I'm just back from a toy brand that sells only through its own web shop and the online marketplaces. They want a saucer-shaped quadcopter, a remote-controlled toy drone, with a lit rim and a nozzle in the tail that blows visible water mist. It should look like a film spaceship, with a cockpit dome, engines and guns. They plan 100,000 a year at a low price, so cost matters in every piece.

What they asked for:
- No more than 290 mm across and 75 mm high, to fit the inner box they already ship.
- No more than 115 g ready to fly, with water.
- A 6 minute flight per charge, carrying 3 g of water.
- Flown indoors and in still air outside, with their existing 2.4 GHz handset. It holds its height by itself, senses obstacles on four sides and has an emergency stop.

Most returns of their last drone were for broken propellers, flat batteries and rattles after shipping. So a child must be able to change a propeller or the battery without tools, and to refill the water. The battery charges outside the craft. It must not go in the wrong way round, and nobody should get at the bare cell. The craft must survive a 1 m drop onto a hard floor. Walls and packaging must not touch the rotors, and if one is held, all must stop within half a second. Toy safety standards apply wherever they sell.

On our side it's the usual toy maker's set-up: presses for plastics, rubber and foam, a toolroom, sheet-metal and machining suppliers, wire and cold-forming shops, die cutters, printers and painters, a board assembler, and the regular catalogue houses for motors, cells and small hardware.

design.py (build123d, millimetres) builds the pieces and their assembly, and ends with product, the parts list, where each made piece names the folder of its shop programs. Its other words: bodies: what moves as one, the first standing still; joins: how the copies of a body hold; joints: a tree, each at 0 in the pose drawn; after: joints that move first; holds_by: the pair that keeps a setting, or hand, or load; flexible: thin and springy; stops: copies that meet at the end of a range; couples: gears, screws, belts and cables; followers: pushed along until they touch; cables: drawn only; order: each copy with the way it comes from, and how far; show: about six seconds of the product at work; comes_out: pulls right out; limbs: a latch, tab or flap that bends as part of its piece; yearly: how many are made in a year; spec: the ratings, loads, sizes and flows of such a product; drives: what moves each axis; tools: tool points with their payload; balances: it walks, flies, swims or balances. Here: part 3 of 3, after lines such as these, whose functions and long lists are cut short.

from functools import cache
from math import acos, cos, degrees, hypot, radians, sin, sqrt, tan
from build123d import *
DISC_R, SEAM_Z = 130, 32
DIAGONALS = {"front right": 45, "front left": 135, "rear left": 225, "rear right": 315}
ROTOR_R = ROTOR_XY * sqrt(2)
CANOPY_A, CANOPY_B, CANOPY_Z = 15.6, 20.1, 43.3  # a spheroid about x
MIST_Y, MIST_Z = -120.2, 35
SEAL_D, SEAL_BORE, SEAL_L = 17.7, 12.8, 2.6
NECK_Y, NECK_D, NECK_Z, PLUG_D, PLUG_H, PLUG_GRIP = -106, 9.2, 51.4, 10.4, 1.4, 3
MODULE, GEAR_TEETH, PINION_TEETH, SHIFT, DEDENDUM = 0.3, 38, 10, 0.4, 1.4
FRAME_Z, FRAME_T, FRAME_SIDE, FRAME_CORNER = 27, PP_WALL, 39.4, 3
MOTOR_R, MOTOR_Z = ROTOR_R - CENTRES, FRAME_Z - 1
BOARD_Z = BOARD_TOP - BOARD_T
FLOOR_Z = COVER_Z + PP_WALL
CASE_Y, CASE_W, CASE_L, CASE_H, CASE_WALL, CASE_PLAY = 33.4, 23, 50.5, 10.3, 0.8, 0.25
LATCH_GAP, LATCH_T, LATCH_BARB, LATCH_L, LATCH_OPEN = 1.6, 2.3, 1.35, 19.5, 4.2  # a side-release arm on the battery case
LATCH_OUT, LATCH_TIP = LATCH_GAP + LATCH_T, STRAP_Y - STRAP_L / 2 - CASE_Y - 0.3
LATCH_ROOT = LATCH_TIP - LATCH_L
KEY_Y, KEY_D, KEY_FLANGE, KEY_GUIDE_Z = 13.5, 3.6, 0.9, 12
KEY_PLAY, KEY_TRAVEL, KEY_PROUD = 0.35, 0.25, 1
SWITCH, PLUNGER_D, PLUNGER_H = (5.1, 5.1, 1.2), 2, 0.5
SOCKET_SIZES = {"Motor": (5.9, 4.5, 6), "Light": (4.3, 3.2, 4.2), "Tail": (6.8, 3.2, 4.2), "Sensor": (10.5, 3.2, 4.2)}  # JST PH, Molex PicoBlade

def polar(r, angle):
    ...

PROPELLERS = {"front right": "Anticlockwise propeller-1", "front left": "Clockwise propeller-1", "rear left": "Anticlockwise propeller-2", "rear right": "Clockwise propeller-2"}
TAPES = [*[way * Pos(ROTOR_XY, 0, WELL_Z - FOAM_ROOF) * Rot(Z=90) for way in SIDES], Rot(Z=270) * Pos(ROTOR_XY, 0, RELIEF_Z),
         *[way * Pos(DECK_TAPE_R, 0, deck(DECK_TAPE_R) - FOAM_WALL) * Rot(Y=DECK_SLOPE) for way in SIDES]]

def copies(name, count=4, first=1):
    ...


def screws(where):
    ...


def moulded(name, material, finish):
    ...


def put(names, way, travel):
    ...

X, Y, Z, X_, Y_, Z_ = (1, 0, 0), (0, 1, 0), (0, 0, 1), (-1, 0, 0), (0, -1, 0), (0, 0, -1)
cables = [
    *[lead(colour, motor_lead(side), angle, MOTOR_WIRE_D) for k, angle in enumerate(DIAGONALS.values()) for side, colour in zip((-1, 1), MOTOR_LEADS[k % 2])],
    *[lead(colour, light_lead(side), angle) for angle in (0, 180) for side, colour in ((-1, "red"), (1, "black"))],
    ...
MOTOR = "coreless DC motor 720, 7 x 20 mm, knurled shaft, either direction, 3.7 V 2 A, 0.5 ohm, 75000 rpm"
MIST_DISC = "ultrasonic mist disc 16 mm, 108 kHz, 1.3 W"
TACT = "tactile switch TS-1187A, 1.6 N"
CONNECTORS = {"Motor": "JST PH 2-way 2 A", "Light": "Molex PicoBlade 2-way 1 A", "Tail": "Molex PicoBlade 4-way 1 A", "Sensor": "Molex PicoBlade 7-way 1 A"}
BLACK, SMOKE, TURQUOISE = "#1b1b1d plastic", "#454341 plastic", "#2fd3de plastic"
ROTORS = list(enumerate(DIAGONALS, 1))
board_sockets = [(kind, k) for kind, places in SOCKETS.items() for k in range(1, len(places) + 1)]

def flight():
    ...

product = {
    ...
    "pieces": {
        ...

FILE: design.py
        **moulded("Gear", "acetal (POM)", "white plastic"),
        **moulded("Anticlockwise propeller", "PP", TURQUOISE),
        **moulded("Clockwise propeller", "PP", TURQUOISE),
        **moulded("Belly cover", "PP", BLACK),
        **moulded("Nose cap", "PP", BLACK),
        **moulded("Power button", "ABS", "dark grey plastic"),
        **moulded("Battery case", "PP", BLACK),
        **moulded("Battery lid", "PP", BLACK),
        "Rotor shaft": {"folder": "rotor_shaft", "material": "stainless steel 304", "finish": "stainless steel"},
        "Felt washer": {"folder": "felt_washer", "material": "felt", "finish": "white felt"},
        "Baffle": {"folder": "baffle", "material": "felt", "finish": "black felt"},
        "Flight board": {"folder": "flight_board", "material": "FR4", "finish": "green plastic"},
        "Sensor board": {"folder": "sensor_board", "material": "FR4", "finish": "green plastic"},
        "Motor can": {"bought": MOTOR, "material": "steel", "finish": "nickel steel", "grams": 3.1},
        "Motor rotor": {"bought": MOTOR, "material": "steel", "finish": "steel", "grams": 0.13},
        "Bush": {"bought": "sintered bronze bush 1.5 x 3 x 2", "material": "bronze", "finish": "bronze", "grams": 0.07},
        "E-clip": {"bought": "E-clip DIN 6799 1.2", "material": "spring steel", "finish": "blackened steel", "flexible": True, "grams": 0.01},
        "Cell pad": {"bought": "self-adhesive foam pad 14 x 26 x 2", "material": "foam", "finish": "black foam", "grams": 0.05},
        "Barometer pad": {"bought": "open-cell foam pad 4 x 4.5 x 3 for a barometer, recessed, self-adhesive at its rim", "material": "foam", "finish": "black foam", "grams": 0.01},
        "Cell": {"bought": "lithium polymer cell 802040, 3.7 V 500 mAh 25C, with protection circuit and thermistor", "finish": "aluminium", "grams": 12.5},
        "Battery plug": {"bought": "two-pin battery plug 12 A, blade contacts", "material": "PA6", "finish": "white plastic", "grams": 0.25},
        "Battery socket": {"bought": "two-pin battery socket 12 A, blade contacts, right angle, for a board", "material": "PA6", "finish": "white plastic", "grams": 0.4},
        "Light strip": {"bought": "self-adhesive flexible LED strip 3 x 256 mm, 3.7 V 0.4 W", "finish": "white plastic", "grams": 0.6},
        "Tail lamp": {"bought": "LED 3", "finish": "clear"},
        "Mist foil": {"bought": MIST_DISC, "material": "stainless steel", "finish": "stainless steel", "grams": 0.1},
        "Mist ceramic": {"bought": MIST_DISC, "material": "ceramic", "finish": "#c4c7cc plastic", "grams": 0.5},
        "Wick": {"bought": "cotton humidifier wick 5 mm", "material": "felt", "finish": "white felt", "grams": 0.08},
        "Power switch": {"bought": TACT, "finish": "steel", "grams": 0.06},
        "Switch plunger": {"bought": TACT, "finish": "brass", "grams": 0.02},
        **{f"{kind} {half}": {"bought": f"{series} {half}", "material": "PA6", "finish": "#efe9d8 plastic", "grams": round(0.001 * SOCKET_SIZES[kind][0] * SOCKET_SIZES[kind][1] * SOCKET_SIZES[kind][2] * share, 2)}
           for kind, series in CONNECTORS.items() for half, share in (("socket", 0.8), ("plug", 0.6))},
        "Tape": {"bought": "acetate cloth tape 6 mm", "material": "fabric", "finish": "black fabric", "grams": 0.02},
        "Screw": {"bought": "TAPPING 1.4x5", "finish": "blackened steel"},
        "Long screw": {"bought": "TAPPING 1.4x6", "finish": "blackened steel"},
    },
    "bodies": {
        "hull": ["Hull-1"],
        **{f"{name} rotor": [PROPELLERS[name], f"Gear-{k}", f"Rotor shaft-{k}", f"E-clip-{k}"] for k, name in ROTORS},
        **{f"{name} armature": [f"Motor rotor-{k}", f"Pinion-{k}"] for k, name in ROTORS},
        "battery": ["Battery case-1", "Battery lid-1", "Cell-1", "Cell pad-1", "Battery plug-1"],
        "button": ["Power button-1"],
        "plunger": ["Switch plunger-1"],
    },
    "joins": [
        *[[f"Upper guard-{k}", f"Lower guard-{k}", "snap"] for k in (1, 2)],
        *[[name, "Hull-1", "glue"] for name in copies("Light strip", 2) + copies("Tape", len(TAPES))],  # strips, tapes, pads and baffle are self-adhesive; those on the hull need a rubber-based adhesive, which holds on PP
        ["Cell pad-1", "Cell-1", "glue"],
        ["Barometer pad-1", "Flight board-1", "glue"],
        ["Baffle-1", "Sensor board-1", "glue"],
        *[[name, "Frame-1", "press"] for name in copies("Bush", 8) + copies("Motor can")],
        *[[f"Foot-{k}", f"Motor can-{k}", "press"] for k, _ in ROTORS],
        *[[name, "Frame-1", "snap"] for name in copies("Foot")],
        *[[f"Pinion-{k}", f"Motor rotor-{k}", "press"] for k, _ in ROTORS],  # the knurls under pinions and gears are drawn plain
        *[[name, f"Rotor shaft-{k}", "press"] for k, rotor in ROTORS for name in (f"Gear-{k}", PROPELLERS[rotor])],
        *[[f"E-clip-{k}", f"Rotor shaft-{k}", "snap"] for k, _ in ROTORS],
        *[[f"{kind} socket-{k}", "Sensor board-1" if (kind, k) == ("Sensor", 2) else "Flight board-1", "solder"] for kind, k in board_sockets],
        ["Battery socket-1", "Flight board-1", "solder"],
        *[[f"{kind} plug-{k}", f"{kind} socket-{k}", "press"] for kind, k in board_sockets],  # friction locks that part by hand
        ["Power switch-1", "Flight board-1", "solder"],
        ["Felt washer-1", "Tank-1", "press"],
        ["Wick-1", "Felt washer-1", "press"],
        ["Tail lamp-1", "Nozzle-1", "press"],
        ["Filler plug-1", "Tank-1", "press"],  # a soft stopper that is pulled out for each filling
        ["Battery lid-1", "Battery case-1", "weld"],  # ultrasonic, in a shear joint
    ],
    "joints": [
        *[{"name": f"{name} propeller", "type": "hinge", "on": "hull", "moves": f"{name} rotor", "at": [*polar(ROTOR_R, angle), FRAME_Z], "axis": Z} for name, angle in DIAGONALS.items()],
        *[{"name": f"{name} motor", "type": "hinge", "on": "hull", "moves": f"{name} armature", "at": [*polar(MOTOR_R, angle), MOTOR_Z], "axis": Z} for name, angle in DIAGONALS.items()],
        {"name": "battery slide", "type": "slide", "on": "hull", "moves": "battery", "at": [0, CASE_Y, FLOOR_Z], "axis": Y, "range": [0, CASE_L + 8], "comes_out": True, "after": {"latch": LATCH_OPEN}, "holds_by": ["Belly cover-1", "Battery case-1"]},
        {"name": "power key", "type": "slide", "on": "hull", "moves": "button", "at": [0, KEY_Y, KEY_GUIDE_Z], "axis": Z, "range": [0, KEY_PLAY + KEY_TRAVEL]},
        {"name": "switch", "type": "slide", "on": "hull", "moves": "plunger", "at": [0, KEY_Y, BOARD_Z - SWITCH[2]], "axis": Z, "range": [0, KEY_TRAVEL]},
    ],

    "followers": [{"joint": "switch", "between": ["Switch plunger-1", "Power button-1"], "toward": -1}],
    "limbs": [{"name": "latch", "of": "Battery case-1", "box": [[CASE_W / 2 + LATCH_GAP / 2, LATCH_ROOT, 0], [CASE_W, LATCH_TIP + 1, CASE_H + 1]], "at": [CASE_W / 2 + LATCH_OUT - LATCH_T / 2, CASE_Y + LATCH_ROOT, FLOOR_Z + CASE_H / 2], "axis": Z, "range": [0, LATCH_OPEN]}],
    "stops": [
        {"joint": "battery slide", "at": 0, "between": ["Battery case-1", "Belly cover-1"]},
        {"joint": "power key", "at": 0, "between": ["Power button-1", "Belly cover-1"]},
        {"joint": "switch", "at": KEY_TRAVEL, "between": ["Switch plunger-1", "Power switch-1"]},
    ],
    "couples": [{"follows": f"{name} motor", "drive": f"{name} propeller", "ratio": -GEAR_TEETH / PINION_TEETH, "between": [f"Pinion-{k}", f"Gear-{k}"]} for k, name in ROTORS],
    # through 3.8 to 1: a motor gives 0.67 mN m at 1.6 A and 0.86 mN m at its 2 A limit; a propeller takes 2.3 mN m at 12,500 rpm and lifts 31 g
    # behind the 0.06 ohm of cell and plug the four lift 156 g on a full cell, 128 g at 3.7 V and 118 g at 3.5 V
    "drives": [{"joint": f"{name} propeller", "by": [f"Motor can-{k}", f"Motor rotor-{k}"], "rated": 0.0023, "peak": 0.003, "speed": 75000} for k, name in ROTORS],
    "tools": [{"on": "Tank-1", "at": [0, NECK_Y, MIST_Z], "payload_kg": 0.003}],
    "balances": True,
    "cables": cables,
    "order": [
        {"put": ["Hull-1"]},
        {"group": "sealed disc", "steps": [{"put": ["Mist foil-1", "Mist ceramic-1"]}, put(["Seal-1"], Y_, 6)]},
        {"group": "lit nozzle", "steps": [{"put": ["Nozzle-1"]}, put(["Tail lamp-1"], Y, 16)]},
        {"group": "mist unit", "steps": [{"put": ["Tank-1"]}, put(["Felt washer-1"], Y_, 29), put(["Wick-1"], Y_, 29), put(["@sealed disc"], Y_, 6), put(["@lit nozzle"], Y_, 12), put(screws("nozzle"), Y_, 8)]},
        put(["Lower engine shell-1"], Z_, 20),
        put(["@mist unit"], Y_, 35),
        put(["Upper engine shell-1"], Z, 25),
        put(screws("engine"), Z_, 12),
        put(["Light strip-1"], X, 15),
        put(["Light strip-2"], X_, 15),
        put(copies("Lower guard", 2), Z_, 20),
        put(copies("Upper guard", 2), Z, 20),
        put(screws("guards"), Z_, 15),
        *[{"group": f"{name} drive", "steps": [{"put": [f"Motor can-{k}", f"Motor rotor-{k}"]}, put([f"Pinion-{k}"], Z, 6)]} for k, name in ROTORS],
        *[{"group": f"{name} shaft", "steps": [{"put": [f"Rotor shaft-{k}"]}, put([f"Gear-{k}"], Z, 10)]} for k, name in ROTORS],
        {"group": "controller", "steps": [
            {"put": ["Flight board-1"]},
            put([f"{kind} socket-{k}" for kind, k in board_sockets if kind != "Sensor"] + ["Battery socket-1"], Z_, 10),
            put(["Power switch-1", "Switch plunger-1"], Z_, 8),
            put(["Sensor socket-1"], Z, 8),
            put(["Barometer pad-1"], Z, 8)]},
        {"group": "sensor", "steps": [{"put": ["Sensor board-1"]}, put(["Sensor socket-2"], Z_, 8), put(["Baffle-1"], Z_, 10), put(["Sensor plug-2"], Z_, 8)]},
        {"group": "power frame", "steps": [
            {"put": ["Frame-1"]},
            put(copies("Bush"), Z, 5),
            put(copies("Bush", first=5), Z_, 5),
            *[put([f"@{name} drive"], Z_, 20) for name in DIAGONALS],
            put(copies("Foot"), Z_, 18),
            *[put([f"@{name} shaft"], Z, 15) for name in DIAGONALS],
            *[put([f"E-clip-{k}"], [*polar(1, DIAGONALS[name]), 0], 5) for k, name in ROTORS],
            put(["@controller"], Z_, 15),
            put(screws("board"), Z_, 15),
            put(copies("Motor plug"), Z_, 12),
            put(["Sensor plug-1"], Z, 8),
            put(["@sensor"], Z, 8)]},
        put(["@power frame"], Z_, 45),
        put(["Canopy-1"], Z, 18),
        put(copies("Long screw", 2), Z_, 48),
        put([*copies("Light plug", 2), "Tail plug-1"], Z_, 12),
        put(copies("Tape", len(TAPES)), Z_, 30),
        put(["Nose cap-1"], Z, 10),
        {"group": "belly", "steps": [{"put": ["Belly cover-1"]}, put(["Power button-1"], Z, 12)]},
        put(["@belly"], Z_, 28),
        put(screws("belly"), Z_, 40),
        put(list(PROPELLERS.values()), Z, 20),
        put(["Filler plug-1"], Z, 8),
        {"group": "battery pack", "steps": [{"put": ["Battery case-1"]}, put(["Cell-1"], Z, 12), put(["Battery plug-1"], Z, 12), put(["Cell pad-1"], Z, 5), put(["Battery lid-1"], Z, 10)]},
        put(["@battery pack"], Y, CASE_L + 10),
    ],
    "show": [
        {"move": {"power key": KEY_PLAY + KEY_TRAVEL}, "seconds": 0.3},
        {"move": {"power key": 0}, "light": True, "seconds": 0.3},
        *flight(),
    ],
    "spec": {
        "size": [2 * DISC_R, None, CANOPY_Z + CANOPY_B],
        "grams": 85,
        "volts": 3.7, "watts": 16, "run_hours": 0.1,
        "flows": [{"of": "water", "bar": 0, "in": [0, NECK_Y, NECK_Z - PLUG_GRIP - 2], "out": [4, MIST_Y + SEAL_L, MIST_Z], "bore": 2}],  # from the neck to the disc's wet face
    },
}
